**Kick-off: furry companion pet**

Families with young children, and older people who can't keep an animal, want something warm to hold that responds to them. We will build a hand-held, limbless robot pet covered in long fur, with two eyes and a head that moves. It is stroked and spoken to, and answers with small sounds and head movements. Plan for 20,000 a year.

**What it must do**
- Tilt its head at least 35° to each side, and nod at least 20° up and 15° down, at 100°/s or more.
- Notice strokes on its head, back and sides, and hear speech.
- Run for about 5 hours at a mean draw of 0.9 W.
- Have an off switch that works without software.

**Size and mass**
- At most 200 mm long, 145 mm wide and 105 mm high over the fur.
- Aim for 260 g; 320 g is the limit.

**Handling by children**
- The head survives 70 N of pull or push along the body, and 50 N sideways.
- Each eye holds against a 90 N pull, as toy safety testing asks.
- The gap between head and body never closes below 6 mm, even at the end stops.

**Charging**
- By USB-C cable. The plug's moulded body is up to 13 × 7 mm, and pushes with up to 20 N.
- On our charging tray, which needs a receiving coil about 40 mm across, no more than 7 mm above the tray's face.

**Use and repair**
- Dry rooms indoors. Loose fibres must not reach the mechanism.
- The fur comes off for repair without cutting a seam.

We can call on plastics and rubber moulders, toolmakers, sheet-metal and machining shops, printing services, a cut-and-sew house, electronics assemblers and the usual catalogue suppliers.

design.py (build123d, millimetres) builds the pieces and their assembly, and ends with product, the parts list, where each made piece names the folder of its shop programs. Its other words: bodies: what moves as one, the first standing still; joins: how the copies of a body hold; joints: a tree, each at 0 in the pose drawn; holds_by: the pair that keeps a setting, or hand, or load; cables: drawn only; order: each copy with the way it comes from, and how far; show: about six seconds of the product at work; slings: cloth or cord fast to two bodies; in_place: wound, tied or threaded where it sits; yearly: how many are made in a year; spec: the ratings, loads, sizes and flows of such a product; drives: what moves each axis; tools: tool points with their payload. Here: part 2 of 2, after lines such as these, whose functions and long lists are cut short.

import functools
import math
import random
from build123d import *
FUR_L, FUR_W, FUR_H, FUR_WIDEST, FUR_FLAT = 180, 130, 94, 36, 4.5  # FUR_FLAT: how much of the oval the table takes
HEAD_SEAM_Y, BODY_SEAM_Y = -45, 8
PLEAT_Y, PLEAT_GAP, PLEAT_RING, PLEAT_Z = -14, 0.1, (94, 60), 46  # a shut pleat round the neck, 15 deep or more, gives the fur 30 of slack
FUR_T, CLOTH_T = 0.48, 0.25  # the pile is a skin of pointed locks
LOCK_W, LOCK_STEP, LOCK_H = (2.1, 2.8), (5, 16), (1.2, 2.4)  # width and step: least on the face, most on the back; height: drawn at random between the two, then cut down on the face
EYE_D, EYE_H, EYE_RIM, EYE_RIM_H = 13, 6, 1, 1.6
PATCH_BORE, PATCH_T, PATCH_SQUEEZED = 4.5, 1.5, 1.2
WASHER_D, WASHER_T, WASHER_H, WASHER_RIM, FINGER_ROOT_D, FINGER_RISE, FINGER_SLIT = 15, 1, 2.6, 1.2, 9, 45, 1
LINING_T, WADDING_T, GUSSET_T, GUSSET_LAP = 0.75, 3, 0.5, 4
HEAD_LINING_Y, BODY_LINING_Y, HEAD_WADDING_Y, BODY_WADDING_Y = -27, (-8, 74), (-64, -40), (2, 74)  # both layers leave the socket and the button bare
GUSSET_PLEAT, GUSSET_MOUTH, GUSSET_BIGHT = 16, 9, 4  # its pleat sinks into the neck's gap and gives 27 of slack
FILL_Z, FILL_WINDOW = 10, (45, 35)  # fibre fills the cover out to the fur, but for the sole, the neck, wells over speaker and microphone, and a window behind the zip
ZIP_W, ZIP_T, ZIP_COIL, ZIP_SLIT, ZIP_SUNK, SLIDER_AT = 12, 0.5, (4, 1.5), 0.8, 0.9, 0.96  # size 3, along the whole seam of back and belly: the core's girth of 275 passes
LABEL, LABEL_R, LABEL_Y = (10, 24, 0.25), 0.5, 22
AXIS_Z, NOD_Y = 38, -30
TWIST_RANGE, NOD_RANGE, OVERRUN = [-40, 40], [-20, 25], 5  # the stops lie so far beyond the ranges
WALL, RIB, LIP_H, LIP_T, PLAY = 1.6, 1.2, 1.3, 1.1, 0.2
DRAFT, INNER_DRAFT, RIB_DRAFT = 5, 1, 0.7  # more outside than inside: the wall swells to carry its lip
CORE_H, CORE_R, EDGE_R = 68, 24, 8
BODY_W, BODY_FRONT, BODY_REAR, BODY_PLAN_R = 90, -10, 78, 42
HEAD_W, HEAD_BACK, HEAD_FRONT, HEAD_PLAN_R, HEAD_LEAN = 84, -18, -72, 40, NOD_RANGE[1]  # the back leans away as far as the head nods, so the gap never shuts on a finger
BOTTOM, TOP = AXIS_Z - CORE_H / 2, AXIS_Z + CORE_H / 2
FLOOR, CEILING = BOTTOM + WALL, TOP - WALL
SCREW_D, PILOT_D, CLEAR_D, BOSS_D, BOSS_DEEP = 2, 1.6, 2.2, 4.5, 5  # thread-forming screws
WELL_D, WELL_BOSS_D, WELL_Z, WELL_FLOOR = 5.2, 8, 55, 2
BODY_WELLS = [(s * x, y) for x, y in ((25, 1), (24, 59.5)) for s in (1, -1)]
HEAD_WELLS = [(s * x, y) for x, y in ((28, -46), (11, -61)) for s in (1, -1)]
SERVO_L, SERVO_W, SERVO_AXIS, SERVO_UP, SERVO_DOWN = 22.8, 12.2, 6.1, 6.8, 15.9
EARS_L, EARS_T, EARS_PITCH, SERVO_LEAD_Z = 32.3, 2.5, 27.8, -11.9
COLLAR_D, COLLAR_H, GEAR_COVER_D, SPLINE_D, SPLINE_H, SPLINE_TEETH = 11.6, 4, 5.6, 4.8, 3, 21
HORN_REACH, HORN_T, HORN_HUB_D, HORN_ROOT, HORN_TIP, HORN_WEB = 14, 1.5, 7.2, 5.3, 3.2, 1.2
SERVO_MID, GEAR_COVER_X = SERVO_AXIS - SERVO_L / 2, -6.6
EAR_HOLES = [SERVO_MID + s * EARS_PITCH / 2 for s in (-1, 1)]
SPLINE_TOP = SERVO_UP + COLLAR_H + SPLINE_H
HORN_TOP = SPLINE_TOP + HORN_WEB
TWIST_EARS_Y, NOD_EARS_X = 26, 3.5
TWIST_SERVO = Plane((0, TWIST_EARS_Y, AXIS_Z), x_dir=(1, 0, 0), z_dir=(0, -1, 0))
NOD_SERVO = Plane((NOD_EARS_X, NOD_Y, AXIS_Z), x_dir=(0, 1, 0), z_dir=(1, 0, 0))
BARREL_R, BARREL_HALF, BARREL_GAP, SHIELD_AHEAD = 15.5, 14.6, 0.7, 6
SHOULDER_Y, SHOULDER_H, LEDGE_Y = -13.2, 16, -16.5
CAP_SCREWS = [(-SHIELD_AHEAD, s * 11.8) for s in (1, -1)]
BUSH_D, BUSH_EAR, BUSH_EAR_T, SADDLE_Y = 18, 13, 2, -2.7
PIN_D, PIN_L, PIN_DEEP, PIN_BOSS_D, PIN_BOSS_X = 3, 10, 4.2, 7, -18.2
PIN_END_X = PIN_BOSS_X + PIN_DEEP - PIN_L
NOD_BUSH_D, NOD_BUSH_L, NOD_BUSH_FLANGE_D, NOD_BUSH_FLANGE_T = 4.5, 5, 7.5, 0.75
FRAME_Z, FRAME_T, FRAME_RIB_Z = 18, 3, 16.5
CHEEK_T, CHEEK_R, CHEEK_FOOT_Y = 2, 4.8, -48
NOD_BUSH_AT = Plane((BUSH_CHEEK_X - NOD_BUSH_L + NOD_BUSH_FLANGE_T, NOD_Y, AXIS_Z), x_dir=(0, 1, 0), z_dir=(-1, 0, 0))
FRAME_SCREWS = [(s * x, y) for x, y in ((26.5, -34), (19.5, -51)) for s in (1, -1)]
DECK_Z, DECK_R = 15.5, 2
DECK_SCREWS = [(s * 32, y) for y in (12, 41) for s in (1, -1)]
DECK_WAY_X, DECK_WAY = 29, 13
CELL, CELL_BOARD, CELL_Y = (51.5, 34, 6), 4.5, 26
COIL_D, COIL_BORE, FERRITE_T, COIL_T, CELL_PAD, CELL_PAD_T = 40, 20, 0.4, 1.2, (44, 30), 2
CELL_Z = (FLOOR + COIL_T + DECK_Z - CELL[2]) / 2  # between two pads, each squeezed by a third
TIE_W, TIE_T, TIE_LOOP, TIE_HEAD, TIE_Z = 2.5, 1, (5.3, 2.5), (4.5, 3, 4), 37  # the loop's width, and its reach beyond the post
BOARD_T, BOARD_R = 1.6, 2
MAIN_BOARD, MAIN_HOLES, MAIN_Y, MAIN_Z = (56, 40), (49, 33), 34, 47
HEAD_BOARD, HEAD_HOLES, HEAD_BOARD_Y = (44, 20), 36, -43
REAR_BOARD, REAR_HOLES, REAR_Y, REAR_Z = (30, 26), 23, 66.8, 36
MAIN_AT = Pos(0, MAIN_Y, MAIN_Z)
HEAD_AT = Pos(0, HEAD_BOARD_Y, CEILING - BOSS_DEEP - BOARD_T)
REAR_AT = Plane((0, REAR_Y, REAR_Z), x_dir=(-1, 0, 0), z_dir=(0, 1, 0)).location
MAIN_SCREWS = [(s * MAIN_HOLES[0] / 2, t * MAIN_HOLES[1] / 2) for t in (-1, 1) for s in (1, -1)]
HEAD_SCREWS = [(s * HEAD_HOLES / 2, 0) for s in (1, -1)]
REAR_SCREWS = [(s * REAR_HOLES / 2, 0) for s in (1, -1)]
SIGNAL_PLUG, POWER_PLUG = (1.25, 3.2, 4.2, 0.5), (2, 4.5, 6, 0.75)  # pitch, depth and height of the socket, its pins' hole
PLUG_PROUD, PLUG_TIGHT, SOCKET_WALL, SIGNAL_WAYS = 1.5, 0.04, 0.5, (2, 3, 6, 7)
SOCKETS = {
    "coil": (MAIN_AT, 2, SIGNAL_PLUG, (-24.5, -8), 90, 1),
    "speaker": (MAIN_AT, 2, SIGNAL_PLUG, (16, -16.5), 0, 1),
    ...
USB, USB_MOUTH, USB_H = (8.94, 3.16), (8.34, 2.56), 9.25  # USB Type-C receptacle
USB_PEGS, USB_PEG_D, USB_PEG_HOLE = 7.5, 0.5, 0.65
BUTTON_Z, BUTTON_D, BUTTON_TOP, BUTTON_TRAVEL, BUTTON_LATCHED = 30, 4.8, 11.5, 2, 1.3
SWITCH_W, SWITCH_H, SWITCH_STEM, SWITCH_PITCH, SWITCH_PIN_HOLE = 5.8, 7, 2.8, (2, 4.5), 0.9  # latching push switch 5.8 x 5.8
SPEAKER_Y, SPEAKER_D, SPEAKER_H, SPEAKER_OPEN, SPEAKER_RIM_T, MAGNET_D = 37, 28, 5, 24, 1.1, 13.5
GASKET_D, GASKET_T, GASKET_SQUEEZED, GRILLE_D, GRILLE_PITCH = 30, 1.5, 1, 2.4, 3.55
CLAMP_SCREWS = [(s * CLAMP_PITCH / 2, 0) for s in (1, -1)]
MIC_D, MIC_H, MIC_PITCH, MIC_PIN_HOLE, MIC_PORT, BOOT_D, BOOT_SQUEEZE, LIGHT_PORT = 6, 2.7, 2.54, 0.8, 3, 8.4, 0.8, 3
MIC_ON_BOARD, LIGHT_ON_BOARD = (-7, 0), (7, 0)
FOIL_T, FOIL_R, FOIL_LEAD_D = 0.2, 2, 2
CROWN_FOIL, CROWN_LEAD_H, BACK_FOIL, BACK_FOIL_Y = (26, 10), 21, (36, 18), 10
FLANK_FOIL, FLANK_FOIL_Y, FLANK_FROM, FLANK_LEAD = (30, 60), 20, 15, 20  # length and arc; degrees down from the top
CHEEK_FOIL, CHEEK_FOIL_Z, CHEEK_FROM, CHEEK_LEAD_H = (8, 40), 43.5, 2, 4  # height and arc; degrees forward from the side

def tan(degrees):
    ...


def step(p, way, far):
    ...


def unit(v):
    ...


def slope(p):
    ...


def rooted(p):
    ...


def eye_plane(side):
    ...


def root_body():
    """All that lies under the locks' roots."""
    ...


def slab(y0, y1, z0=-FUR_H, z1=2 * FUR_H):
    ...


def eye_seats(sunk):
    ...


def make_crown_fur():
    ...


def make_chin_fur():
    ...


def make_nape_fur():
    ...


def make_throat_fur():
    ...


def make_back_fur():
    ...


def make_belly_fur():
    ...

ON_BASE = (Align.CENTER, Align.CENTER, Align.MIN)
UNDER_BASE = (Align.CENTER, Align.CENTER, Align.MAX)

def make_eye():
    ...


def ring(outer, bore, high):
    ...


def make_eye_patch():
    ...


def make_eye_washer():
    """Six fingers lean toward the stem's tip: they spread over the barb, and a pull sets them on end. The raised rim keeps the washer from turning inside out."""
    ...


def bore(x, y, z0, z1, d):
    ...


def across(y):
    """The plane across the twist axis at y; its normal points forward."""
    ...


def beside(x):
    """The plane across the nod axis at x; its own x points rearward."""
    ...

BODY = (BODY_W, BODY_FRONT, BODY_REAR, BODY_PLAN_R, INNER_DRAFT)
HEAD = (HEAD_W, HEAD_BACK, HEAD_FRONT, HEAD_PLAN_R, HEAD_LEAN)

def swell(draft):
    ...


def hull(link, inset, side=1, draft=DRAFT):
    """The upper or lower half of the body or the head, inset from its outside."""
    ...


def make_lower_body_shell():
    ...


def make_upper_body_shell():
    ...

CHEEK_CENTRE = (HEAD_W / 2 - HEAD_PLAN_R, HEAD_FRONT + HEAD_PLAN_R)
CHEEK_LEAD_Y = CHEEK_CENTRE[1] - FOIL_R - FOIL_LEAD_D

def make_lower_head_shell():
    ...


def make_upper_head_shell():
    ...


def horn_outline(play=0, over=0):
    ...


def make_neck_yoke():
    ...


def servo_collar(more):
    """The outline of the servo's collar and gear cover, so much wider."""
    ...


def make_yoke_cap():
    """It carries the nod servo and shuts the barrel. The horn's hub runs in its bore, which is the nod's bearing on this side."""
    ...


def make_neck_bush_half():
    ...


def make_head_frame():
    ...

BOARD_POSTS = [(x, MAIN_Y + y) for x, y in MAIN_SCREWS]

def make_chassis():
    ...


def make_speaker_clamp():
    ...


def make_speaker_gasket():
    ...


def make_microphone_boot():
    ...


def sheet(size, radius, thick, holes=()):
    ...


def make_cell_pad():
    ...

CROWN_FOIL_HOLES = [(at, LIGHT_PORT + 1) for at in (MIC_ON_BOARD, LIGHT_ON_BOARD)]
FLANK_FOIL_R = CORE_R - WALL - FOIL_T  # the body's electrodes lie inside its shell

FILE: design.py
FLANK_CENTRE = (BODY_W / 2 - WALL - (CORE_R - WALL) * math.hypot(1, tan(INNER_DRAFT)) - swell(0), TOP - CORE_R)
CHEEK_FOIL_R = HEAD_PLAN_R - (CHEEK_FOIL_Z - AXIS_Z) * tan(DRAFT)


def make_crown_electrode():
    return sheet(CROWN_FOIL, FOIL_R, FOIL_T, CROWN_FOIL_HOLES)


def make_back_electrode():
    return sheet(BACK_FOIL, FOIL_R, FOIL_T)


def rolled_foil(radius, wide, arc):
    """Rolled about z, from +x toward +y."""
    with BuildPart() as foil:
        with BuildSketch(Plane.XZ):
            with Locations((radius + FOIL_T / 2, 0)):
                Rectangle(FOIL_T, wide)
        revolve(axis=Axis.Z, revolution_arc=arc)
        fillet(foil.edges().group_by(SortBy.LENGTH)[0], FOIL_R)
    return foil.part


def make_flank_electrode():
    return rolled_foil(FLANK_FOIL_R, *FLANK_FOIL)


def make_cheek_electrode():
    return rolled_foil(CHEEK_FOIL_R, *CHEEK_FOIL)


# ---------------------------------------------------------------- Lining, wadding and filling

def cloth_half(link, under, thick, y0, y1):
    with BuildPart() as cloth:
        add(hull(link, -under - thick))
        add(hull(link, -under), mode=Mode.SUBTRACT)
        add(slab(y0, y1), mode=Mode.INTERSECT)
    return cloth.part


def make_head_lining():
    return cloth_half(HEAD, 0, LINING_T, -FUR_L, HEAD_LINING_Y)


def make_body_lining():
    return cloth_half(BODY, 0, LINING_T, *BODY_LINING_Y)


def make_head_wadding():
    return cloth_half(HEAD, LINING_T, WADDING_T, *HEAD_WADDING_Y)


def make_body_wadding():
    return cloth_half(BODY, LINING_T, WADDING_T, *BODY_WADDING_Y)


def gusset_body(thick, past=0):
    """A sleeve that laps both linings and folds into the gap between them; its outside if thick, or else its inside."""
    y0, y1 = HEAD_WADDING_Y[1], BODY_WADDING_Y[0]
    mitre = thick * tan(math.degrees(math.atan2(2 * GUSSET_PLEAT, GUSSET_MOUTH - GUSSET_BIGHT)) / 2)
    mouth, bight = GUSSET_MOUTH / 2 - mitre, GUSSET_BIGHT / 2 - mitre
    rows = [(y0 - past, HEAD_W, 0), (y0 + GUSSET_LAP, HEAD_W, 0), (PLEAT_Y - mouth, BODY_W, 0), (PLEAT_Y - bight, BODY_W, GUSSET_PLEAT),
            (PLEAT_Y + bight, BODY_W, GUSSET_PLEAT), (PLEAT_Y + mouth, BODY_W, 0), (y1 + past, BODY_W, 0)]
    with BuildPart() as body:
        for y, wide, sunk in rows:
            out = LINING_T + thick - sunk
            with BuildSketch(across(y)):
                RectangleRounded(wide + 2 * out, CORE_H + 2 * out, CORE_R + out)
        loft(ruled=True)
    return body.part


def make_neck_gusset():
    with BuildPart() as gusset:
        add(gusset_body(GUSSET_T))
        add(gusset_body(0, past=1), mode=Mode.SUBTRACT)
    return gusset.part


def zip_line(sunk):
    """The zip's course round the rump, so far under the fur, seen from above."""
    turns = [k * math.pi / 12 for k in range(13)]
    roots = [rooted((FUR_W / 2 * math.cos(t), BODY_SEAM_Y + (FUR_L / 2 - BODY_SEAM_Y) * math.sin(t), AXIS_Z)) for t in turns]
    return [step(p, unit(slope(p)), -ZIP_SUNK - sunk)[:2] for p in roots]


def zip_band(outer, inner, z0, z1):
    a, b = zip_line(outer), zip_line(inner)
    with BuildPart() as band:
        with BuildSketch(Plane.XY.offset(z0)):
            with BuildLine():
                Spline(*a)
                Spline(*b)
                Line(a[0], b[0])
                Line(a[-1], b[-1])
            make_face()
        extrude(amount=z1 - z0, dir=(0, 0, 1))
    return band.part


def padded(link, under):
    return [hull(link, -under, side) for side in (1, -1)]


def make_head_filling():
    """It takes the shape of the room between wadding and fur, and so carries the face and the eyes with the head."""
    washers = [Solid.make_cylinder(WASHER_D / 2 + PLAY, 2 * EYE_H, eye_plane(s).offset(-2 * EYE_H + 1)) for s in (1, -1)]
    with BuildPart() as filling:
        add(root_body() & slab(-FUR_L, HEAD_SEAM_Y, FILL_Z), clean=False)
        add([half & slab(HEAD_WADDING_Y[0], 0) for half in padded(HEAD, LINING_T + WADDING_T)], clean=False, mode=Mode.SUBTRACT)
        for room in padded(HEAD, LINING_T) + eye_seats(CLOTH_T) + washers:
            add(room, clean=False, mode=Mode.SUBTRACT)
        with BuildSketch(Plane((0, HEAD_BOARD_Y, TOP))):
            SlotOverall(*CROWN_FOIL)
        extrude(amount=FUR_H, clean=False, mode=Mode.SUBTRACT)
    return filling.part


def body_filling(side, z0, z1):
    with BuildPart() as filling:
        add(root_body() & slab(BODY_SEAM_Y, FUR_L, z0, z1), clean=False)
        add(hull(BODY, -LINING_T - WADDING_T, side), clean=False, mode=Mode.SUBTRACT)
        add(zip_band(-ZIP_W / 2, ZIP_T + ZIP_COIL[1], AXIS_Z - ZIP_W / 2, AXIS_Z + ZIP_W / 2), clean=False, mode=Mode.SUBTRACT)
        add(bore(0, SPEAKER_Y, TOP, 2 * FUR_H, SPEAKER_OPEN), clean=False, mode=Mode.SUBTRACT)
        with BuildSketch(across(BODY_WADDING_Y[1])):
            SlotOverall(*FILL_WINDOW)
        extrude(amount=-FUR_W / 2, clean=False, mode=Mode.SUBTRACT)
    return filling.part


def make_back_filling():
    return body_filling(1, AXIS_Z + ZIP_SLIT / 2, 2 * FUR_H)


def make_belly_filling():
    return body_filling(-1, FILL_Z, AXIS_Z - ZIP_SLIT / 2)


def make_care_label():
    return sheet(LABEL[:2], LABEL_R, LABEL[2])


# ---------------------------------------------------------------- Boards

def socket_pins(name):
    _, ways, (pitch, *_), (x, y), turn, _ = SOCKETS[name]
    along = [(k - (ways - 1) / 2) * pitch for k in range(ways)]
    return [(x, y + a) if turn else (x + a, y) for a in along]


def board(at, size, screws, leads=()):
    pins = [(pin, socket[2][3]) for name, socket in SOCKETS.items() if socket[0] is at for pin in socket_pins(name)]
    return sheet(size, BOARD_R, BOARD_T, [(screw, CLEAR_D) for screw in screws] + pins + list(leads))


MIC_PINS = [(MIC_ON_BOARD[0] + s * MIC_PITCH / 2, MIC_ON_BOARD[1]) for s in (-1, 1)]
SWITCH_PINS = [(k * SWITCH_PITCH[0], BUTTON_Z - REAR_Z + s * SWITCH_PITCH[1] / 2) for s in (1, -1) for k in (-1, 0, 1)]


def make_main_board():
    return board(MAIN_AT, MAIN_BOARD, MAIN_SCREWS)


def make_head_board():
    return board(HEAD_AT, HEAD_BOARD, HEAD_SCREWS, [(pin, MIC_PIN_HOLE) for pin in MIC_PINS])


def make_rear_board():
    pegs = [((s * USB_PEGS / 2, AXIS_Z - REAR_Z), USB_PEG_HOLE) for s in (1, -1)]
    return board(REAR_AT, REAR_BOARD, REAR_SCREWS, pegs + [(pin, SWITCH_PIN_HOLE) for pin in SWITCH_PINS])


# ---------------------------------------------------------------- Bought parts

def make_servo_case():
    with BuildPart() as case:
        with BuildSketch(Plane.XY.offset(-SERVO_DOWN)):
            with Locations((SERVO_MID, 0)):
                RectangleRounded(SERVO_L, SERVO_W, 0.6)
        extrude(amount=SERVO_DOWN + SERVO_UP)
        for z in (SERVO_UP / 2, -SERVO_DOWN + 5.7):  # seams of lid and floor
            with BuildSketch(Plane.XY.offset(z)):
                with Locations((SERVO_MID, 0)):
                    Rectangle(SERVO_L + 1, SERVO_W + 1)
                    Rectangle(SERVO_L - 0.5, SERVO_W - 0.5, mode=Mode.SUBTRACT)
            extrude(amount=0.25, mode=Mode.SUBTRACT)
        with BuildSketch():
            with Locations((SERVO_MID, 0)):
                RectangleRounded(EARS_L, SERVO_W, 1)
            with Locations(*[(x, 0) for x in EAR_HOLES]):
                Circle(SCREW_D / 2, mode=Mode.SUBTRACT)
        extrude(amount=EARS_T)
        with BuildSketch(Plane.XY.offset(SERVO_UP)):
            add(servo_collar(0))
        extrude(amount=COLLAR_H)
        with Locations((0, 0, SERVO_UP + COLLAR_H)):
            Hole(SPLINE_D / 2 + PLAY, 2)
        with Locations((SERVO_AXIS, 0, SERVO_LEAD_Z)):
            Box(3, 3.9, 1.7, mode=Mode.SUBTRACT)
    return case.part


def make_servo_output():
    with BuildPart() as output:
        with Locations((0, 0, SPLINE_TOP)):
            Cylinder(SPLINE_D / 2, SPLINE_H + 2, align=UNDER_BASE)
            with PolarLocations(SPLINE_D / 2, SPLINE_TEETH):
                Box(0.5, 0.3, SPLINE_H - 0.4, align=UNDER_BASE, mode=Mode.SUBTRACT)
            Hole(SCREW_D / 2, SPLINE_H + 1)
    return output.part


def make_servo_horn():
    with BuildPart() as horn:
        with BuildSketch(Plane.XY.offset(HORN_TOP)):
            add(horn_outline())
            with Locations(*[(0, HORN_REACH * share) for share in (0.48, 0.62, 0.76, 0.9)]):
                Circle(0.5, mode=Mode.SUBTRACT)
        extrude(amount=-HORN_T)
        with Locations((0, 0, HORN_TOP)):
            Cylinder(HORN_HUB_D / 2, HORN_WEB + SPLINE_H - 0.5, align=UNDER_BASE)
            Hole(CLEAR_D / 2)
        with Locations((0, 0, SPLINE_TOP)):
            Cylinder(SPLINE_D / 2, SPLINE_H, align=UNDER_BASE, mode=Mode.SUBTRACT)
    return horn.part


def make_screw(long, head_d, head_h, point):
    with BuildPart() as screw:
        Cylinder(head_d / 2, head_h, align=ON_BASE)
        fillet(screw.edges().sort_by(Axis.Z)[-1], 0.7)
        Cylinder(SCREW_D / 2, long, align=UNDER_BASE)
        chamfer(screw.edges().sort_by(Axis.Z)[0], point)
        with Locations((0, 0, head_h)):
            with PolarLocations(0, 2, angular_range=180):
                Box(2, 0.5, 1, align=UNDER_BASE, mode=Mode.SUBTRACT)
    return screw.part


def make_nod_pin():
    with BuildPart() as pin:
        Cylinder(PIN_D / 2, PIN_L, align=ON_BASE)
        chamfer(pin.edges().filter_by(GeomType.CIRCLE), 0.3)
    return pin.part


def make_nod_bush():
    with BuildPart() as bush:
        Cylinder(NOD_BUSH_D / 2, NOD_BUSH_L - NOD_BUSH_FLANGE_T, align=UNDER_BASE)
        chamfer(bush.edges().sort_by(Axis.Z)[0], 0.3)
        Cylinder(NOD_BUSH_FLANGE_D / 2, NOD_BUSH_FLANGE_T, align=ON_BASE)
        Cylinder(PIN_D / 2 + 0.03, 3 * NOD_BUSH_L, mode=Mode.SUBTRACT)
    return bush.part


def make_cell():
    with BuildPart() as cell:
        with Locations((-CELL_BOARD / 2, 0)):
            Box(CELL[0] - CELL_BOARD, CELL[1], CELL[2], align=ON_BASE)
        fillet(cell.edges().filter_by(Axis.X), 1.8)
        fillet(cell.faces().sort_by(Axis.X)[0].edges(), 0.7)
    return cell.part


def make_cell_guard():
    with BuildPart() as guard:
        with Locations(((CELL[0] - CELL_BOARD) / 2, 0, CELL[2] / 2)):
            Box(CELL_BOARD, CELL[1] - 1.5, 3.6)
        fillet(guard.faces().sort_by(Axis.X)[-1].edges(), 0.5)
    return guard.part


def make_coil():
    with BuildPart() as coil:
        add(ring(COIL_D - 2, COIL_BORE, COIL_T - FERRITE_T))
        Box(12, 12, COIL_T - FERRITE_T, align=ON_BASE)  # its rectifier
        with Locations((0, 0, COIL_T)):
            Cylinder(COIL_D / 2, FERRITE_T, align=UNDER_BASE)
    return coil.part


def make_speaker_basket():
    rim, tray, floor = SPEAKER_D / 2, SPEAKER_OPEN / 2 - 0.8, -2.6
    with BuildPart() as basket:
        with BuildSketch(Plane.XZ):
            Polygon((0, floor), (0, -SPEAKER_H), (MAGNET_D / 2, -SPEAKER_H), (MAGNET_D / 2, floor - 0.5), (tray + 0.2, floor - 0.5), (tray + 0.5, -SPEAKER_RIM_T), (rim, -SPEAKER_RIM_T),
                    (rim, 0), (SPEAKER_OPEN / 2, 0), (SPEAKER_OPEN / 2, -0.6), (tray, -0.6), (tray - 0.2, floor), align=None)
        revolve(axis=Axis.Z)
        with PolarLocations((MAGNET_D / 2 + tray) / 2, 6):
            Cylinder(1.1, 2 * SPEAKER_H, mode=Mode.SUBTRACT)
        with Locations((0, -(MAGNET_D / 2 + tray) / 2, floor - 0.5)):  # terminals
            Box(5, 3.6, 0.6, align=UNDER_BASE)
    return basket.part


def make_speaker_cone():
    edge, neck = SPEAKER_OPEN / 2, MAGNET_D * 0.36
    with BuildPart() as cone:
        with BuildSketch(Plane.XZ):
            with BuildLine():
                for z in (-0.6, -0.35):
                    Polyline((edge, z), (edge - 2, z), (neck, z - 1.4))
                    TangentArc((0, z - 0.2), (neck, z - 1.4), tangent=(1, 0))
                Line((edge, -0.6), (edge, -0.35))
                Line((0, -0.8), (0, -0.55))
            make_face()
        revolve(axis=Axis.Z)
    return cone.part


def make_microphone():
    with BuildPart() as microphone:
        Cylinder(MIC_D / 2, MIC_H, align=ON_BASE)
        fillet(microphone.edges().sort_by(Axis.Z)[-1], 0.25)
        with Locations((0, 0, MIC_H)):
            Hole(0.4, 0.5)
        with GridLocations(MIC_PITCH, 0, 2, 1):
            Cylinder(0.2, 2, align=UNDER_BASE)
    return microphone.part


def make_usb_socket():
    with BuildPart() as socket:
        with BuildSketch():
            SlotOverall(*USB)
        extrude(amount=USB_H)
        with BuildSketch(Plane.XY.offset(USB_H)):
            SlotOverall(*USB_MOUTH)
        extrude(amount=-6.2, mode=Mode.SUBTRACT)
        Box(6.69, 0.7, USB_H - 1.75, align=ON_BASE)
        with GridLocations(USB_PEGS, 0, 2, 1):
            Cylinder(USB_PEG_D / 2, 0.8, align=UNDER_BASE)
    return socket.part


def make_switch_body():
    with BuildPart() as body:
        Box(SWITCH_W, SWITCH_W, SWITCH_H, align=ON_BASE)
        chamfer(body.faces().sort_by(Axis.Z)[-1].edges(), 0.3)
        with Locations((0, 0, SWITCH_H)):
            Box(SWITCH_STEM + PLAY, SWITCH_STEM + PLAY, 3, mode=Mode.SUBTRACT)
        with Locations((0, 0, SWITCH_H - 0.7)):  # room for the stem's foot, which the lip above holds in
            Box(SWITCH_STEM + 1 + PLAY, SWITCH_STEM + 1 + PLAY, BUTTON_TRAVEL + 1.2, align=UNDER_BASE, mode=Mode.SUBTRACT)
        with GridLocations(*SWITCH_PITCH, 3, 2):
            Box(0.6, 0.3, 3.5, align=UNDER_BASE)
    return body.part


def make_switch_button():
    foot, cap = SWITCH_H - 1.75, SWITCH_H + BUTTON_TRAVEL + PLAY
    with BuildPart() as button:
        with Locations((0, 0, foot)):
            Box(SWITCH_STEM + 1, SWITCH_STEM + 1, 1, align=ON_BASE)
            Box(SWITCH_STEM, SWITCH_STEM, cap - foot, align=ON_BASE)
        with Locations((0, 0, cap)):
            Cylinder(BUTTON_D / 2, BUTTON_TOP - cap, align=ON_BASE)
        fillet(button.edges().sort_by(Axis.Z)[-1], 0.5)
    return button.part


def make_plug(ways, family, tight=PLUG_TIGHT):
    pitch, deep, high, _ = family
    wide = (ways + 1.4) * pitch
    with BuildPart() as plug:
        with Locations((0, 0, 2 * SOCKET_WALL)):
            Box(wide - 2 * SOCKET_WALL + tight, deep - 2 * SOCKET_WALL, high - 2 * SOCKET_WALL, align=ON_BASE)
            with Locations((0, deep / 2 - SOCKET_WALL)):  # key
                Box(pitch * (ways - 1), 2 * SOCKET_WALL, high - 2 * SOCKET_WALL, align=ON_BASE)
        with Locations((0, 0, high)):
            Box(wide, deep, PLUG_PROUD, align=ON_BASE)
    return plug.part


def make_socket(ways, family):
    pitch, deep, high, hole = family
    with BuildPart() as socket:
        Box((ways + 1.4) * pitch, deep, high, align=ON_BASE)
        add(make_plug(ways, family, tight=0), mode=Mode.SUBTRACT)
        with GridLocations(pitch, 0, ways, 1):
            Cylinder(hole / 2 - 0.08, BOARD_T + 0.7, align=UNDER_BASE)
    return socket.part


def make_cable_tie():
    wide, reach = TIE_LOOP
    with BuildPart() as tie:
        with BuildSketch():
            with Locations((0, -reach / 2)):
                SlotCenterToCenter(reach, wide + 2 * TIE_T, rotation=90)
                SlotCenterToCenter(reach, wide, rotation=90, mode=Mode.SUBTRACT)
        extrude(amount=TIE_W / 2, both=True)
        with Locations((0, (wide + TIE_T + TIE_HEAD[1]) / 2)):
            Box(*TIE_HEAD)
    return tie.part


def make_zip():
    """One half: a tape that is sewn under the fur's edge, and the coil behind it."""
    with BuildPart() as half:
        add(zip_band(0, ZIP_T, ZIP_SLIT / 2, ZIP_W / 2))
        add(zip_band(ZIP_T, ZIP_T + ZIP_COIL[1], 0, ZIP_COIL[0] / 2))
    return half.part


def make_zip_slider():
    """Its neck stands out through the slit, and its tab hangs in the pile."""
    reach = ZIP_T + ZIP_SUNK + LOCK_H[0]
    with BuildPart() as slider:
        Box(5, ZIP_SLIT - PLAY / 2, reach, align=ON_BASE)
        with Locations((0, 0, reach)):
            Box(12, 3.5, 0.8, align=ON_BASE)
        fillet(slider.edges().filter_by(Axis.Z).group_by(Axis.Z)[-1], 1.5)
    return slider.part


def slider_place():
    course = Edge.make_spline([Vector(x, y, AXIS_Z) for x, y in zip_line(ZIP_T)])
    way = course % SLIDER_AT
    return Plane(course @ SLIDER_AT, x_dir=way, z_dir=(way.Y, -way.X, 0)).location


# ---------------------------------------------------------------- Assembly

FLIP = Rot(180, 0, 0)
HALVES = [Pos(0, 0, 0), Pos(0, 0, 2 * AXIS_Z) * Rot(0, 180, 0)]  # as drawn, and turned over about the twist axis
EYES = [eye_plane(s).location for s in (1, -1)]
SERVOS = [TWIST_SERVO.location, NOD_SERVO.location]
HORNS = [SERVOS[0], SERVOS[1] * Rot(0, 0, 180)]
EAR_SCREWS = [SERVOS[0] * Pos(x, 0, EARS_T) for x in EAR_HOLES] + [SERVOS[1] * Pos(x, 0, 0) * FLIP for x in EAR_HOLES]
SPEAKER_AT = Pos(0, SPEAKER_Y, CEILING - GASKET_SQUEEZED)
CLAMP_AT = Pos(0, SPEAKER_Y, CEILING - BOSS_DEEP)
CELL_AT = Pos(0, CELL_Y, CELL_Z)
MIC_AT = HEAD_AT * Pos(*MIC_ON_BOARD, BOARD_T)
SWITCH_AT = REAR_AT * Pos(0, BUTTON_Z - REAR_Z, BOARD_T)
TIE_AT = BOARD_POSTS[1]
LABEL_AT = Pos(BODY_W / 2 + LINING_T + LABEL[0] / 2, LABEL_Y, AXIS_Z - LABEL[2] / 2)
FLANK_FOILS = [Plane((s * FLANK_CENTRE[0], FLANK_FOIL_Y, FLANK_CENTRE[1]), x_dir=(s * tan(FLANK_FROM), 0, 1), z_dir=(0, s, 0)).location for s in (1, -1)]
CHEEK_FOILS = [Pos(s * CHEEK_CENTRE[0], CHEEK_CENTRE[1], CHEEK_FOIL_Z) * Rot(0, 0, s * (90 - CHEEK_FROM - CHEEK_FOIL[1] / 2) - 90)
               * Pos(CHEEK_FOIL_R, 0, 0) * Rot(0, -DRAFT, 0) * Pos(-CHEEK_FOIL_R, 0, 0) * Rot(0, 0, -CHEEK_FOIL[1] / 2) for s in (1, -1)]


def socket_at(name):
    at, _, _, (x, y), turn, side = SOCKETS[name]
    return at * Pos(x, y, BOARD_T * (side > 0)) * Rot(0, 0, turn) * Rot(0 if side > 0 else 180, 0, 0)

def sockets_of(ways, family=SIGNAL_PLUG):
    return [socket_at(name) for name, socket in SOCKETS.items() if socket[1:3] == (ways, family)]


if __name__ == "__main__":
    head_lining, body_lining, head_wadding, body_wadding = make_head_lining(), make_body_lining(), make_head_wadding(), make_body_wadding()
    eye, eye_patch, eye_washer, bush_half = make_eye(), make_eye_patch(), make_eye_washer(), make_neck_bush_half()
    servo_case, servo_output, servo_horn, zip_half = make_servo_case(), make_servo_output(), make_servo_horn(), make_zip()
    flank_electrode, cheek_electrode, cell_pad = make_flank_electrode(), make_cheek_electrode(), make_cell_pad()
    short_screw, long_screw = make_screw(6, 3.8, 1.66, 0.8), make_screw(8, 3.8, 1.66, 0.8)
    sockets = {ways: make_socket(ways, SIGNAL_PLUG) for ways in SIGNAL_WAYS}
    plugs = {ways: make_plug(ways, SIGNAL_PLUG) for ways in SIGNAL_WAYS}
    assembly = Compound(children=[
        make_lower_body_shell(),  # Lower body shell-1
        make_upper_body_shell(),  # Upper body shell-1
        make_chassis(),  # Chassis-1
        *[half * Pos(0, 0, AXIS_Z) * bush_half for half in HALVES],  # Neck bush half
        make_neck_yoke(),  # Neck yoke-1
        beside(0).location * make_yoke_cap(),  # Yoke cap-1
        *[beside(BARREL_HALF).location * Pos(*at) * long_screw for at in CAP_SCREWS],  # Cap screw
        make_head_frame(),  # Head frame-1
        make_lower_head_shell(),  # Lower head shell-1
        make_upper_head_shell(),  # Upper head shell-1
        *[at * servo_case for at in SERVOS],  # Servo case
        *[at * servo_output for at in SERVOS],  # Servo output
        *[at * servo_horn for at in HORNS],  # Servo horn
        *[at * long_screw for at in EAR_SCREWS],  # Servo screw
        SERVOS[0] * Pos(0, 0, HORN_TOP) * make_screw(4, 4, 1.6, 0.24),  # Twist horn screw-1
        SERVOS[1] * Pos(0, 0, HORN_TOP + CHEEK_T) * make_screw(6, 4, 1.6, 0.24),  # Nod horn screw-1
        beside(PIN_END_X).location * make_nod_pin(),  # Nod pin-1
        NOD_BUSH_AT.location * make_nod_bush(),  # Nod bush-1
        *[Pos(x, y, WELL_Z - WELL_FLOOR) * FLIP * long_screw for x, y in BODY_WELLS],  # Body screw
        *[Pos(x, y, WELL_Z - WELL_FLOOR) * FLIP * long_screw for x, y in HEAD_WELLS],  # Head screw
        *[Pos(x, y, FRAME_Z + FRAME_T) * long_screw for x, y in FRAME_SCREWS],  # Frame screw
        *[Pos(x, y, DECK_Z + WALL) * short_screw for x, y in DECK_SCREWS],  # Chassis screw
        Pos(0, CELL_Y, FLOOR) * make_coil(),  # Charging coil-1
        *[Pos(0, CELL_Y, z) * cell_pad for z in (FLOOR + COIL_T, DECK_Z - CELL_PAD_T)],  # Cell pad
        CELL_AT * make_cell(),  # Cell-1
        CELL_AT * make_cell_guard(),  # Cell guard-1
        MAIN_AT * make_main_board(),  # Main board-1
        HEAD_AT * make_head_board(),  # Head board-1
        REAR_AT * make_rear_board(),  # Rear board-1
        *[MAIN_AT * Pos(x, y, BOARD_T) * short_screw for x, y in MAIN_SCREWS],  # Main board screw
        *[HEAD_AT * Pos(x, y) * FLIP * short_screw for x, y in HEAD_SCREWS],  # Head board screw
        *[REAR_AT * Pos(x, y, BOARD_T) * short_screw for x, y in REAR_SCREWS],  # Rear board screw
        *[at * sockets[2] for at in sockets_of(2)],  # Socket 2 way
        *[at * sockets[3] for at in sockets_of(3)],  # Socket 3 way
        *[at * sockets[6] for at in sockets_of(6)],  # Socket 6 way
        *[at * sockets[7] for at in sockets_of(7)],  # Socket 7 way
        *[at * plugs[2] for at in sockets_of(2)],  # Plug 2 way
        *[at * plugs[3] for at in sockets_of(3)],  # Plug 3 way
        *[at * plugs[6] for at in sockets_of(6)],  # Plug 6 way
        *[at * plugs[7] for at in sockets_of(7)],  # Plug 7 way
        socket_at("cell") * make_socket(*SOCKETS["cell"][1:3]),  # Cell socket-1
        socket_at("cell") * make_plug(*SOCKETS["cell"][1:3]),  # Cell plug-1
        Pos(*TIE_AT, TIE_Z) * make_cable_tie(),  # Cable tie-1
        REAR_AT * Pos(0, AXIS_Z - REAR_Z, BOARD_T) * make_usb_socket(),  # USB socket-1
        SWITCH_AT * make_switch_body(),  # Power switch-1
        SWITCH_AT * make_switch_button(),  # Power switch button-1
        Pos(0, SPEAKER_Y, CEILING - GASKET_T) * make_speaker_gasket(),  # Speaker gasket-1
        SPEAKER_AT * make_speaker_basket(),  # Speaker-1
        SPEAKER_AT * make_speaker_cone(),  # Speaker cone-1
        CLAMP_AT * make_speaker_clamp(),  # Speaker clamp-1
        *[CLAMP_AT * Pos(x, y, -WALL) * FLIP * short_screw for x, y in CLAMP_SCREWS],  # Clamp screw
        MIC_AT * make_microphone(),  # Microphone-1
        MIC_AT * make_microphone_boot(),  # Microphone boot-1
        Pos(0, HEAD_BOARD_Y, TOP) * make_crown_electrode(),  # Crown electrode-1
        Pos(0, BACK_FOIL_Y, CEILING - FOIL_T) * make_back_electrode(),  # Back electrode-1
        *[at * cheek_electrode for at in CHEEK_FOILS],  # Cheek electrode
        *[at * flank_electrode for at in FLANK_FOILS],  # Flank electrode
        *[half * head_lining for half in HALVES],  # Head lining
        *[half * body_lining for half in HALVES],  # Body lining
        *[half * head_wadding for half in HALVES],  # Head wadding
        *[half * body_wadding for half in HALVES],  # Body wadding
        make_neck_gusset(),  # Neck gusset-1
        make_head_filling(),  # Head filling-1
        make_back_filling(),  # Back filling-1
        make_belly_filling(),  # Belly filling-1
        *[half * Pos(0, 0, AXIS_Z) * zip_half for half in HALVES],  # Zip
        slider_place() * make_zip_slider(),  # Zip slider-1
        LABEL_AT * make_care_label(),  # Care label-1
        make_crown_fur(),  # Crown fur-1
        make_chin_fur(),  # Chin fur-1
        make_nape_fur(),  # Nape fur-1
        make_throat_fur(),  # Throat fur-1
        make_back_fur(),  # Back fur-1
        make_belly_fur(),  # Belly fur-1
        *[at * eye for at in EYES],  # Eye
        *[at * Pos(0, 0, -CLOTH_T - PATCH_T) * eye_patch for at in EYES],  # Eye patch
        *[at * Pos(0, 0, -CLOTH_T - PATCH_SQUEEZED) * FLIP * eye_washer for at in EYES],  # Eye washer
    ])


# ---------------------------------------------------------------- Product

LEFT, RIGHT, REAR, FRONT, UP, DOWN = [1, 0, 0], [-1, 0, 0], [0, 1, 0], [0, -1, 0], [0, 0, 1], [0, 0, -1]
SERVO = "hobby servo micro 13 g, metal gears, 0.18 N m"
POUCH = "lithium polymer pouch cell 603450, 3.7 V, 1200 mAh, 3 C, with protection board and thermistor"
SPEAKER = "small loudspeaker 28 x 5, 8 ohm, 1 W"
SWITCH = "latching push switch 5.8 x 5.8 for a board, 6 pins, 30 V 0.1 A, with round cap"
ZIP = "concealed zip, size 3 nylon coil on cloth tape, 230 long"
FILL = "polyester fibre fill, bonded, 24 kg/m3"


def made(material, finish, *names, **more):
    return {name: {"folder": name.lower().replace(" ", "_"), "material": material, "finish": finish, **more} for name in names}


def bought(what, material, finish, grams, **more):
    return {"bought": what, "material": material, "finish": finish, "grams": grams, **more}


def copies(name, *numbers):
    return [f"{name}-{k}" for k in numbers or (1,)]


def connector(name, part):
    """The copy of the socket or plug of that name."""
    kind = SOCKETS[name][1:3]
    alike = [other for other, socket in SOCKETS.items() if socket[1:3] == kind]
    return f"Cell {part.lower()}-1" if kind[1] == POWER_PLUG else f"{part} {kind[0]} way-{alike.index(name) + 1}"


def connectors(at, part):
    return [connector(name, part) for name, socket in SOCKETS.items() if socket[0] is at]


def plugged(name, way=0, into=True):
    """Where a lead meets its plug."""
    at, _, (pitch, _, high, _), *_ = SOCKETS[name]
    top = Plane(socket_at(name) * Pos(way * pitch, 0, high + PLUG_PROUD))
    return ["head" if at is HEAD_AT else "body", [round(v, 2) for v in top.origin], [round(v) for v in top.z_dir * (-1 if into else 1)]]


def lead(d, colour, *through):
    return {"d": d, "finish": f"{colour} plastic", "through": [list(point) for point in through]}


def put(names, way=None, travel=30):
    return {"put": names if isinstance(names, list) else [names], **({"from": way, "travel": travel} if way else {})}


def service_loop(out, back, far, z):
    """Spare lead lies over the main board, so that the upper shell can lie beside the body while its leads are plugged in."""
    radius = (back - out) / 2
    return [("body", [out, SPEAKER_Y, z], REAR), ("body", [out, far - radius, z], REAR), ("body", [out + radius, far, z], LEFT), ("body", [back, far - radius, z], FRONT),
            ("body", [back, MAIN_Y - 4, z], FRONT)]


def flank_lead(side, y):
    """Where a lead leaves a flank's electrode."""
    way = [-side * math.sin(math.radians(FLANK_LEAD)), 0, -math.cos(math.radians(FLANK_LEAD))]
    return ("body", [round(v, 2) for v in step((side * FLANK_CENTRE[0], y, FLANK_CENTRE[1]), way, -FLANK_FOIL_R)], [round(v, 2) for v in way])


EYE_WAYS = [[round(v, 4) for v in eye_plane(s).z_dir] for s in (1, -1)]
CHANNEL_Z = (AXIS_Z - 1.4, AXIS_Z + 1.2)  # the nod servo's lead lies under the head's bundle
PAIR = [(-0.5, -0.5, "red"), (0.5, 0.5, "black")]  # each core's way in the plug, place in the lead, and colour
SERVO_LEAD = [(-1, -0.95, "orange"), (0, 0, "red"), (1, 0.95, "brown")]
CELL_LEAD = [(-2, "red"), (-1, "black"), (0, "yellow"), (1, "black"), (2, "red")]  # two cores a pole, and the thermistor
RISER_X = DECK_WAY_X + 2.5

product = {
    "name": "Furry companion pet",
    "yearly": 20000,
    "pieces": {
        **made("fabric", "#f7f5ef fabric", "Crown fur", "Chin fur", "Nape fur", "Throat fur", "Back fur", "Belly fur"),
        **made("fabric", "white fabric", "Head lining", "Body lining", "Care label"),
        **made("fabric", "light grey fabric", "Neck gusset"),
        **made("felt", "white felt", "Head wadding", "Body wadding", "Eye patch"),
        **made("PC", "#08080a gloss plastic", "Eye"),
        **made("PA6", "white plastic", "Eye washer", flexible=True),
        **made("ABS", "white plastic", "Lower body shell", "Upper body shell", "Lower head shell", "Upper head shell"),
        **made("ABS", "light grey plastic", "Chassis", "Head frame", "Speaker clamp"),
        **made("PA6-GF30", "white plastic", "Neck yoke", "Yoke cap"),
        **made("acetal (POM)", "black plastic", "Neck bush half"),
        **made("silicone", "grey rubber", "Microphone boot"),
        **made("foam", "black foam", "Speaker gasket", "Cell pad"),
        **made("copper", "copper", "Crown electrode", "Back electrode", "Cheek electrode", "Flank electrode"),
        **made("FR4", "green", "Main board", "Head board", "Rear board"),
        "Servo case": bought(SERVO, "pa6, glass-filled", "black plastic", 12.7),
        "Servo output": bought(SERVO, "brass", "brass", 0.69, threads=[{"male": False, "d": SCREW_D, "pitch": 0.4, "from": [0, 0, SPLINE_TOP], "to": [0, 0, SPLINE_TOP - SPLINE_H - 1]}]),
        "Servo horn": bought("servo horn, one arm of 14, for a 21-tooth spline of 4.8", "pom", "white plastic", 0.4),
        **{name: {"bought": "TAPPING 2x8"} for name in ("Servo screw", "Cap screw", "Body screw", "Head screw", "Frame screw")},
        **{name: {"bought": "TAPPING 2x6"} for name in ("Chassis screw", "Main board screw", "Head board screw", "Rear board screw", "Clamp screw")},
        # Both horn screws have a nylon locking patch
        "Twist horn screw": {"bought": "ISO7045 M2x4"},
        "Nod horn screw": {"bought": "ISO7045 M2x6"},
        "Nod pin": {"bought": f"ISO2338 {PIN_D}x{PIN_L}"},
        "Nod bush": bought("flanged plain bush 3 x 4.5 x 5, flange 7.5, plastic", "filled pa6 with solid lubricant", "dark grey plastic", 0.09),
        "Charging coil": bought("wireless charging receiver 5 V 1 A, coil 40 on ferrite with rectifier", "copper", "copper", 5),
        "Cell": bought(POUCH, "foil pouch, lithium polymer", "silver foil", 20.4),
        "Cell guard": bought(POUCH, "circuit board under polyimide tape", "yellow tape", 0.85),
        **{f"{part} {ways} way": bought(f"wire-to-board {part.lower()}, {ways} ways, 1.25 pitch, 1 A", "pa6", "#e8e0c8 plastic", 0.03 * ways) for part in ("Socket", "Plug") for ways in SIGNAL_WAYS},
        **{f"Cell {part}": bought(f"wire-to-board {part}, 5 ways, 2.0 pitch, 2 A a contact, 4 A on two", "pa6", "white plastic", 0.3) for part in ("socket", "plug")},
        "USB socket": bought("USB Type-C socket GCT USB4115-03-C, upright, 24 contacts, 5 V 3 A", "stainless steel", "stainless steel", 0.9),
        "Power switch": bought(SWITCH, "pa6", "black plastic", 0.4),
        "Power switch button": bought(SWITCH, "pom", "dark blue plastic", 0.12),
        "Speaker": bought(SPEAKER, "zinc steel", "zinc steel", 5.3),
        "Speaker cone": bought(SPEAKER, "polyester film", "black", 0.16, flexible=True),
        "Microphone": bought("electret microphone, 6 across, with pins", "aluminium", "aluminium", 0.26),
        "Cable tie": bought("cable tie 2.5 x 100, cut off at its head", "pa6", "white plastic", 0.1, flexible=True),
        "Zip": bought(ZIP, "fabric", "white fabric", 0.9),
        "Zip slider": bought(ZIP, "zinc", "white paint", 0.4),
        **{f"{place} filling": bought(FILL, "nonwoven fabric", "white felt", grams) for place, grams in (("Head", 3.2), ("Back", 2.7), ("Belly", 1.2))},
    },
    "bodies": {
        "body": ["Lower body shell-1"],
        "neck": ["Neck yoke-1", "Servo output-1", "Servo horn-1", "Twist horn screw-1", "Servo case-2", *copies("Servo screw", 3, 4), "Yoke cap-1", *copies("Cap screw", 1, 2), "Nod pin-1"],
        "button": ["Power switch button-1"],
        "head": ["Head frame-1", "Servo output-2", "Servo horn-2", "Nod horn screw-1", "Nod bush-1", "Lower head shell-1", "Upper head shell-1", *copies("Head screw", 1, 2, 3, 4),
                 "Head board-1", *connectors(HEAD_AT, "Socket"), *connectors(HEAD_AT, "Plug"), "Microphone-1", "Microphone boot-1", "Crown electrode-1", "Crown fur-1", "Chin fur-1",
                 "Head filling-1", *copies("Frame screw", 1, 2, 3, 4), *[f"{name}-{k}" for name in ("Head board screw", "Cheek electrode", "Head lining", "Head wadding", "Eye", "Eye patch", "Eye washer") for k in (1, 2)]],
    },
    "joins": [
        ["Nod bush-1", "Head frame-1", "press"], ["Microphone boot-1", "Microphone-1", "press"],
        *[[f"Servo horn-{k}", f"Servo output-{k}", "press"] for k in (1, 2)],
        *[[connector(name, "Plug"), connector(name, "Socket"), "press"] for name in SOCKETS],
        ["Cable tie-1", "Chassis-1", "tie"],
        # Coil, pads and electrodes are self-adhesive; the cell is only squeezed between the pads
        ["Charging coil-1", "Lower body shell-1", "glue"], ["Cell pad-1", "Charging coil-1", "glue"], ["Cell pad-2", "Chassis-1", "glue"],
        *[[foil, "Upper head shell-1", "glue"] for foil in ("Crown electrode-1", *copies("Cheek electrode", 1, 2))],
        *[[foil, "Upper body shell-1", "glue"] for foil in ("Back electrode-1", *copies("Flank electrode", 1, 2))],
        *[[socket, name, "solder"] for at, name in ((MAIN_AT, "Main board-1"), (HEAD_AT, "Head board-1"), (REAR_AT, "Rear board-1")) for socket in connectors(at, "Socket")],
        ["USB socket-1", "Rear board-1", "solder"], ["Power switch-1", "Rear board-1", "solder"], ["Microphone-1", "Head board-1", "solder"],
        *[[f"{link} wadding-{k}", f"{link} lining-{k}", "sew"] for link in ("Head", "Body") for k in (1, 2)],
        *[["Neck gusset-1", f"{link} lining-{k}", "sew"] for link in ("Head", "Body") for k in (1, 2)],
        # The head's lining is a shut cap that fits its shell. The body's layers part on the zip's line, so the open cover folds back off the core
        ["Head lining-1", "Head lining-2", "sew"], ["Zip-1", "Back fur-1", "sew"], ["Zip-2", "Belly fur-1", "sew"], ["Care label-1", "Body wadding-2", "sew"],
        # Spray glue keeps the fillings on the wadding when the cover is off
        *[[f"{place} filling-1", wadding, "glue"] for place, wadding in (("Head", "Head wadding-1"), ("Head", "Head wadding-2"), ("Back", "Body wadding-1"), ("Belly", "Body wadding-2"))],
        ["Belly fur-1", "Body wadding-2", "sew"], ["Chin fur-1", "Head wadding-2", "sew"], ["Crown fur-1", "Chin fur-1", "sew"],
        *[[f"{a} fur-1", f"{b} fur-1", "sew"] for a, b in (("Nape", "Crown"), ("Nape", "Back"), ("Throat", "Chin"), ("Throat", "Belly"), ("Nape", "Throat"))],
        # The washer snaps over the barb, and squeezes patch and fur against the back of the eye
        *[join for k in (1, 2) for join in ([f"Eye washer-{k}", f"Eye-{k}", "snap"], [f"Eye-{k}", f"Eye patch-{k}", "press"])],
    ],
    # The ranges are the controller's; moulded stops lie 5 degrees beyond.
    "joints": [
        {"name": "twist", "type": "hinge", "on": "body", "moves": "neck", "at": [0, SADDLE_Y, AXIS_Z], "axis": REAR, "range": TWIST_RANGE},
        {"name": "nod", "type": "hinge", "on": "neck", "moves": "head", "at": [0, NOD_Y, AXIS_Z], "axis": RIGHT, "range": NOD_RANGE},
        {"name": "button", "type": "slide", "on": "body", "moves": "button", "at": [0, BODY_REAR, BUTTON_Z], "axis": FRONT, "range": [0, BUTTON_TRAVEL],
         "holds_by": ["Power switch-1", "Power switch button-1"]},
    ],
    "drives": [{"joint": joint, "by": [f"Servo case-{k}", f"Servo output-{k}"], "rated": 0.06, "peak": 0.18, "speed": 250, "brake": False} for k, joint in ((1, "twist"), (2, "nod"))],
    "tools": [{"on": "Upper head shell-1", "at": [0, HEAD_FRONT, AXIS_Z], "payload_kg": 0}],
    "slings": [[cloth, "body", "head"] for cloth in ("Nape fur-1", "Throat fur-1", "Neck gusset-1")],
    # Rails: VBAT, 3.7 V from the protected cell, 0.25 A on average and 3.1 A for the half second of a double stall, on two 2 A contacts a pole;
    #        VIN, 5 V from the USB socket, through a resettable fuse, or from the coil: it charges the cell at 0.4 A between 5 and 45 deg C, and feeds VSYS past the cell;
    #        VSYS, from VIN if there is one, or else from VBAT; VON, VSYS behind the power switch's transistor, for the regulator and the amplifier;
    #        +3V3, 0.6 A from the regulator, for controller and sensors; +5V, 1.4 A from the boost converter on VBAT, switched on softly, for both servos, each behind a resettable fuse.
    # The latching power switch cuts VON and +5V without the controller, which also switches +5V off at rest, on the charger, and after 0.5 s of stall current in the shunt.
    # The controller reads the cell's voltage and whether VIN is there.
    # Twist servo (motor, driver and potentiometer in its case): pulse, +5V and ground on a three-core lead. Nod servo: the same, through the journal.
    # Head board (microphone, light sensor, three electrodes): six-wire bundle through the journal. Rear board (socket, switch, lamp): six-wire harness on seven-way plugs.
    # Speaker: amplifier on VON. Back and flank electrodes: touch controller on the main board. Each electrode is stuck on with its lead already soldered to it.
    "cables": [
        *[lead(1.2, colour, ("body", [CELL[0] / 2, CELL_Y + k * 2, CELL_Z + CELL[2] / 2], LEFT), ("body", [RISER_X, CELL_Y + k * 2, DECK_Z + 1], UP),
               ("body", [33, 26.5 + k * 2, 57], UP), ("body", [28.5, 26.5 + k * 2, 61.5], RIGHT), plugged("cell", k)) for k, colour in CELL_LEAD],
        *[lead(1, colour, ("body", [-COIL_D / 2 + 1, CELL_Y + e, FLOOR + 0.55], RIGHT), ("body", [-26, CELL_Y + e, 7], [-1, 0, 0.3]), ("body", [-RISER_X, CELL_Y + e, DECK_Z], UP),
               ("body", [-32.5, CELL_Y + e, 55], UP), ("body", [-28.5, CELL_Y + e, 59], LEFT), plugged("coil", k)) for k, e, colour in PAIR],
        *[lead(0.9, colour, ("body", [SERVO_AXIS - 1.5, TWIST_EARS_Y - SERVO_LEAD_Z, AXIS_Z + e], LEFT), ("body", [22, 39 + e, AXIS_Z], LEFT), ("body", [32.5, 39 + e, 48], UP),
               ("body", [32.5, 39 + e, 55], UP), ("body", [28.5, 39 + e, 59], RIGHT), plugged("twist", k)) for k, e, colour in SERVO_LEAD],
        # From the journal both leads hang in a slack loop, and are tied to a post of the main board; in the head the bundle hangs in a second loop
        *[lead(0.9, colour, ("neck", [NOD_EARS_X + SERVO_LEAD_Z, NOD_Y + SERVO_AXIS - 1.5, AXIS_Z + e], REAR), ("neck", [-5 + e, SHOULDER_Y - 1, CHANNEL_Z[0]], [0.4, 1, 0]),
               ("neck", [-1.5 + e, -2, CHANNEL_Z[0]], REAR), ("neck", [-8, 4.4 + e, CHANNEL_Z[0]], RIGHT), ("body", [-12.5, 7 + e, 29], DOWN), ("body", [-17.5, 10.4 + e, 24], [-1, 0.6, 0]),
               ("body", [TIE_AT[0] + 1.3 + 0.6 * e, TIE_AT[1] - 3.7 + 0.75 * e, TIE_Z], UP), ("body", [-21.5 + e, 11.5, 51], UP),
               ("body", [-18.5 + e, 14, 59.5], [0.6, 1, 0]), plugged("nod", k)) for k, e, colour in SERVO_LEAD],
        lead(2, "grey", plugged("head", into=False), ("head", [-19.5, -56.5, 41], DOWN), ("head", [-19.5, -50.5, 35], REAR), ("neck", [-19.5, -44.5, 41], UP), ("neck", [-12.5, -45, 48.5], [1, 0.2, 0]),
             ("neck", [-6.8, -37.5, 45.8], [0.1, 1, -0.05]), ("neck", [-6.5, -26, 46.2], [0.1, 1, -0.15]), ("neck", [-5.2, SHOULDER_Y - 2, CHANNEL_Z[1]], [0.15, 1, -0.15]), ("neck", [-1.5, -2, CHANNEL_Z[1]], REAR), ("neck", [-8, 4.4, CHANNEL_Z[1]], RIGHT),
             ("body", [-15, 5, 32], DOWN), ("body", [-20.5, 8.5, 26], [-1, 0.8, 0]), ("body", [TIE_AT[0] - 0.8, TIE_AT[1] - 3.6, TIE_Z], UP), ("body", [-24.5, 9.5, 53], UP),
             ("body", [-13, 10, 63.5], [1, 0.3, 0]), plugged("neck")),
        lead(2, "grey", plugged("rear", into=False), ("body", [-8, 54, 43.5], [-1, -0.5, -0.2]), ("body", [-24, 42, 42], [-1, -0.6, 0]), ("body", [-36.5, 38, 54], UP), ("body", [-30.5, 38, 61], LEFT), plugged("rump")),
        *[lead(0.9, colour, ("body", [3 * k, SPEAKER_Y - 9, CEILING - 4.7], DOWN), *service_loop(6 + e, 17 - e, 58 - e, 60), plugged("speaker", -k)) for k, e, colour in PAIR],
        # The body's three touch leads make a half turn before their plug, so that the right flank is on way 1 and the left on way 3, as in the head
        *[lead(0.8, "red", *start, ("body", [-15 - k, 23, 64], [0, 1, -0.8]), *service_loop(-15 - k, k, 48 + k, 57.5),
               ("body", [2 + k * 0.5, 25, 58.5 + k * 2], [0.6, -1, 0.2]), ("body", [5.5 - k * 1.5, 20.5, 59], [0.4, -1, -0.2]), plugged("body touch", -k))
          for k, start in ((1, [flank_lead(-1, 12)]), (0, [("body", [-15, 12, CEILING - FOIL_T], DOWN)]), (-1, [flank_lead(1, 16), ("body", [15, 16, 65], RIGHT), ("body", [-8, 16, 66.5], RIGHT)]))],
        lead(0.8, "red", ("head", [0, HEAD_BOARD_Y + 3, TOP + FOIL_T + 0.4], REAR), ("head", [0, -31.1, 67.7], [0, 0.42, -0.91]), ("head", [0, -27.2, 59.3], [0, 0.42, -0.91]),
             ("head", [0, -30, 55.6], FRONT), ("head", [9, -38, 58], [1, -1, 0]), ("head", [15.5, -46.5, 54], FRONT), plugged("head touch")),
        *[lead(0.8, "red", ("head", [s * (HEAD_W / 2 - 0.2), CHEEK_LEAD_Y, AXIS_Z + CHEEK_LEAD_H - 1.2], [-s, 0, 0]), ("head", [s * 34, -37.5, 44], [-s, -0.2, 0.8]), *way, plugged("head touch", s))
          for s, way in ((1, [("head", [21, -46.5, 52], [-0.6, -1, 0])]), (-1, [("head", [-20, -39.5, 58.5], LEFT), ("head", [2, -42, 60], LEFT), ("head", [12.3, -47.5, 54.5], [1, -1, 0])]))],
    ],
    "order": [
        {"group": "nod servo", "steps": [put("Yoke cap-1"), put(["Servo case-2", "Servo output-2"], RIGHT), put(copies("Servo screw", 3, 4), RIGHT), put("Servo horn-2", LEFT)]},
        {"group": "neck", "steps": [put("Neck yoke-1"), put("@nod servo", LEFT, 40), put(copies("Cap screw", 1, 2), LEFT)]},
        {"group": "frame", "steps": [put("Head frame-1"), put("Nod bush-1", RIGHT, 10), put("@neck", UP, 45), put("Nod pin-1", RIGHT), put("Nod horn screw-1", LEFT)]},
        {"group": "head board", "steps": [put("Head board-1"), put(connectors(HEAD_AT, "Socket"), DOWN), put("Microphone-1", UP), put("Microphone boot-1", UP)]},
        {"group": "crown", "steps": [put("Upper head shell-1"), put("Crown electrode-1", UP), put("Cheek electrode-1", LEFT), put("Cheek electrode-2", RIGHT),
                                     put("@head board", DOWN, 40), put(copies("Head board screw", 1, 2), DOWN, 40), put(connectors(HEAD_AT, "Plug"), DOWN)]},
        {"group": "head", "steps": [put("Lower head shell-1"), put("@frame", UP, 45), put(copies("Frame screw", 1, 2, 3, 4), UP, 40), put("@crown", UP, 40), put(copies("Head screw", 1, 2, 3, 4), DOWN, 60)]},
        {"group": "rear board", "steps": [put("Rear board-1"), put("USB socket-1", REAR), put(["Power switch-1", "Power switch button-1"], REAR), put(connector("rear", "Socket"), FRONT)]},
        {"group": "chassis", "steps": [put("Chassis-1"), put("Cell pad-2", DOWN), put(["Servo case-1", "Servo output-1"], UP), put(copies("Servo screw", 1, 2), FRONT), put("Servo horn-1", FRONT),
                                       put("Twist horn screw-1", FRONT), put("@rear board", REAR), put(copies("Rear board screw", 1, 2), REAR), put(connector("rear", "Plug"), FRONT, 8)]},
        {"group": "main board", "steps": [put("Main board-1"), put(connectors(MAIN_AT, "Socket"), UP)]},
        {"group": "back", "steps": [put("Upper body shell-1"), put("Back electrode-1", DOWN, 40), put(copies("Flank electrode", 1, 2), DOWN, 40), put("Speaker gasket-1", DOWN, 40),
                                    put(["Speaker-1", "Speaker cone-1"], DOWN, 40), put("Speaker clamp-1", DOWN, 40), put(copies("Clamp screw", 1, 2), DOWN, 40)]},
        {"group": "face", "steps": [put("Crown fur-1"), *[put(f"{name}-{k + 1}", [s * v for v in way], 10) for k, way in enumerate(EYE_WAYS) for name, s in (("Eye", 1), ("Eye patch", -1), ("Eye washer", -1))]]},
        put("Lower body shell-1"), put("Charging coil-1", UP, 50), put("Cell pad-1", UP, 50), put(["Cell-1", "Cell guard-1"], UP, 50),
        put("@chassis", UP, 50), put(copies("Chassis screw", 1, 2, 3, 4), UP, 50), put("Neck bush half-2", UP), put("@head", UP, 45), put("Neck bush half-1", UP),
        {"put": ["Cable tie-1"], "in_place": "tied"},
        put("@main board", UP), put(copies("Main board screw", 1, 2, 3, 4), UP), put(connectors(MAIN_AT, "Plug"), UP), put("@back", UP, 40), put(copies("Body screw", 1, 2, 3, 4), DOWN, 60),
        put(["Head lining-2", "Body lining-2"], DOWN, 40), put(["Head lining-1", "Body lining-1"], UP, 40), put("Neck gusset-1", FRONT, 80),
        put(["Head wadding-2", "Body wadding-2"], DOWN, 40), put("Care label-1", UP), put(["Head wadding-1", "Body wadding-1"], UP, 40),
        put("Head filling-1", FRONT, 50), put("Belly filling-1", DOWN, 40), put("Back filling-1", UP, 60), put("Zip-2", REAR, 90), put("Zip slider-1", RIGHT), put("Zip-1", REAR, 90),
        *[put(f"{name} fur-1", DOWN, 40) for name in ("Belly", "Throat", "Chin")], put("@face", UP, 60), put("Nape fur-1", UP, 60), put("Back fur-1", UP, 60),
    ],
    "show": [
        {"move": {"button": BUTTON_TRAVEL}, "seconds": 0.1}, {"move": {"button": BUTTON_LATCHED}, "seconds": 0.1},
        {"move": {"nod": 25}, "seconds": 1}, {"move": {"twist": 18}, "seconds": 0.8}, {"move": {"twist": -18}, "seconds": 1.2}, {"move": {"twist": 0}, "seconds": 0.6},
        {"move": {"nod": 5}, "seconds": 0.5}, {"move": {"nod": 22}, "seconds": 0.5}, {"move": {"nod": 5}, "seconds": 0.5}, {"move": {"nod": 22}, "seconds": 0.5}, {"move": {"nod": 0}, "seconds": 0.8},
    ],
    "spec": {"size": [FUR_L, FUR_W, FUR_H], "grams": 260, "volts": 3.7, "watts": 0.9, "run_hours": 5,
             "loads": [{"on": "Lower head shell-1", "newtons": 70, "way": FRONT}, {"on": "Lower head shell-1", "newtons": 70, "way": REAR}, {"on": "Upper head shell-1", "newtons": 50, "way": LEFT},
                       {"on": "Eye-1", "newtons": 90, "way": EYE_WAYS[0]}, {"on": "USB socket-1", "newtons": 20, "way": FRONT}]},
}
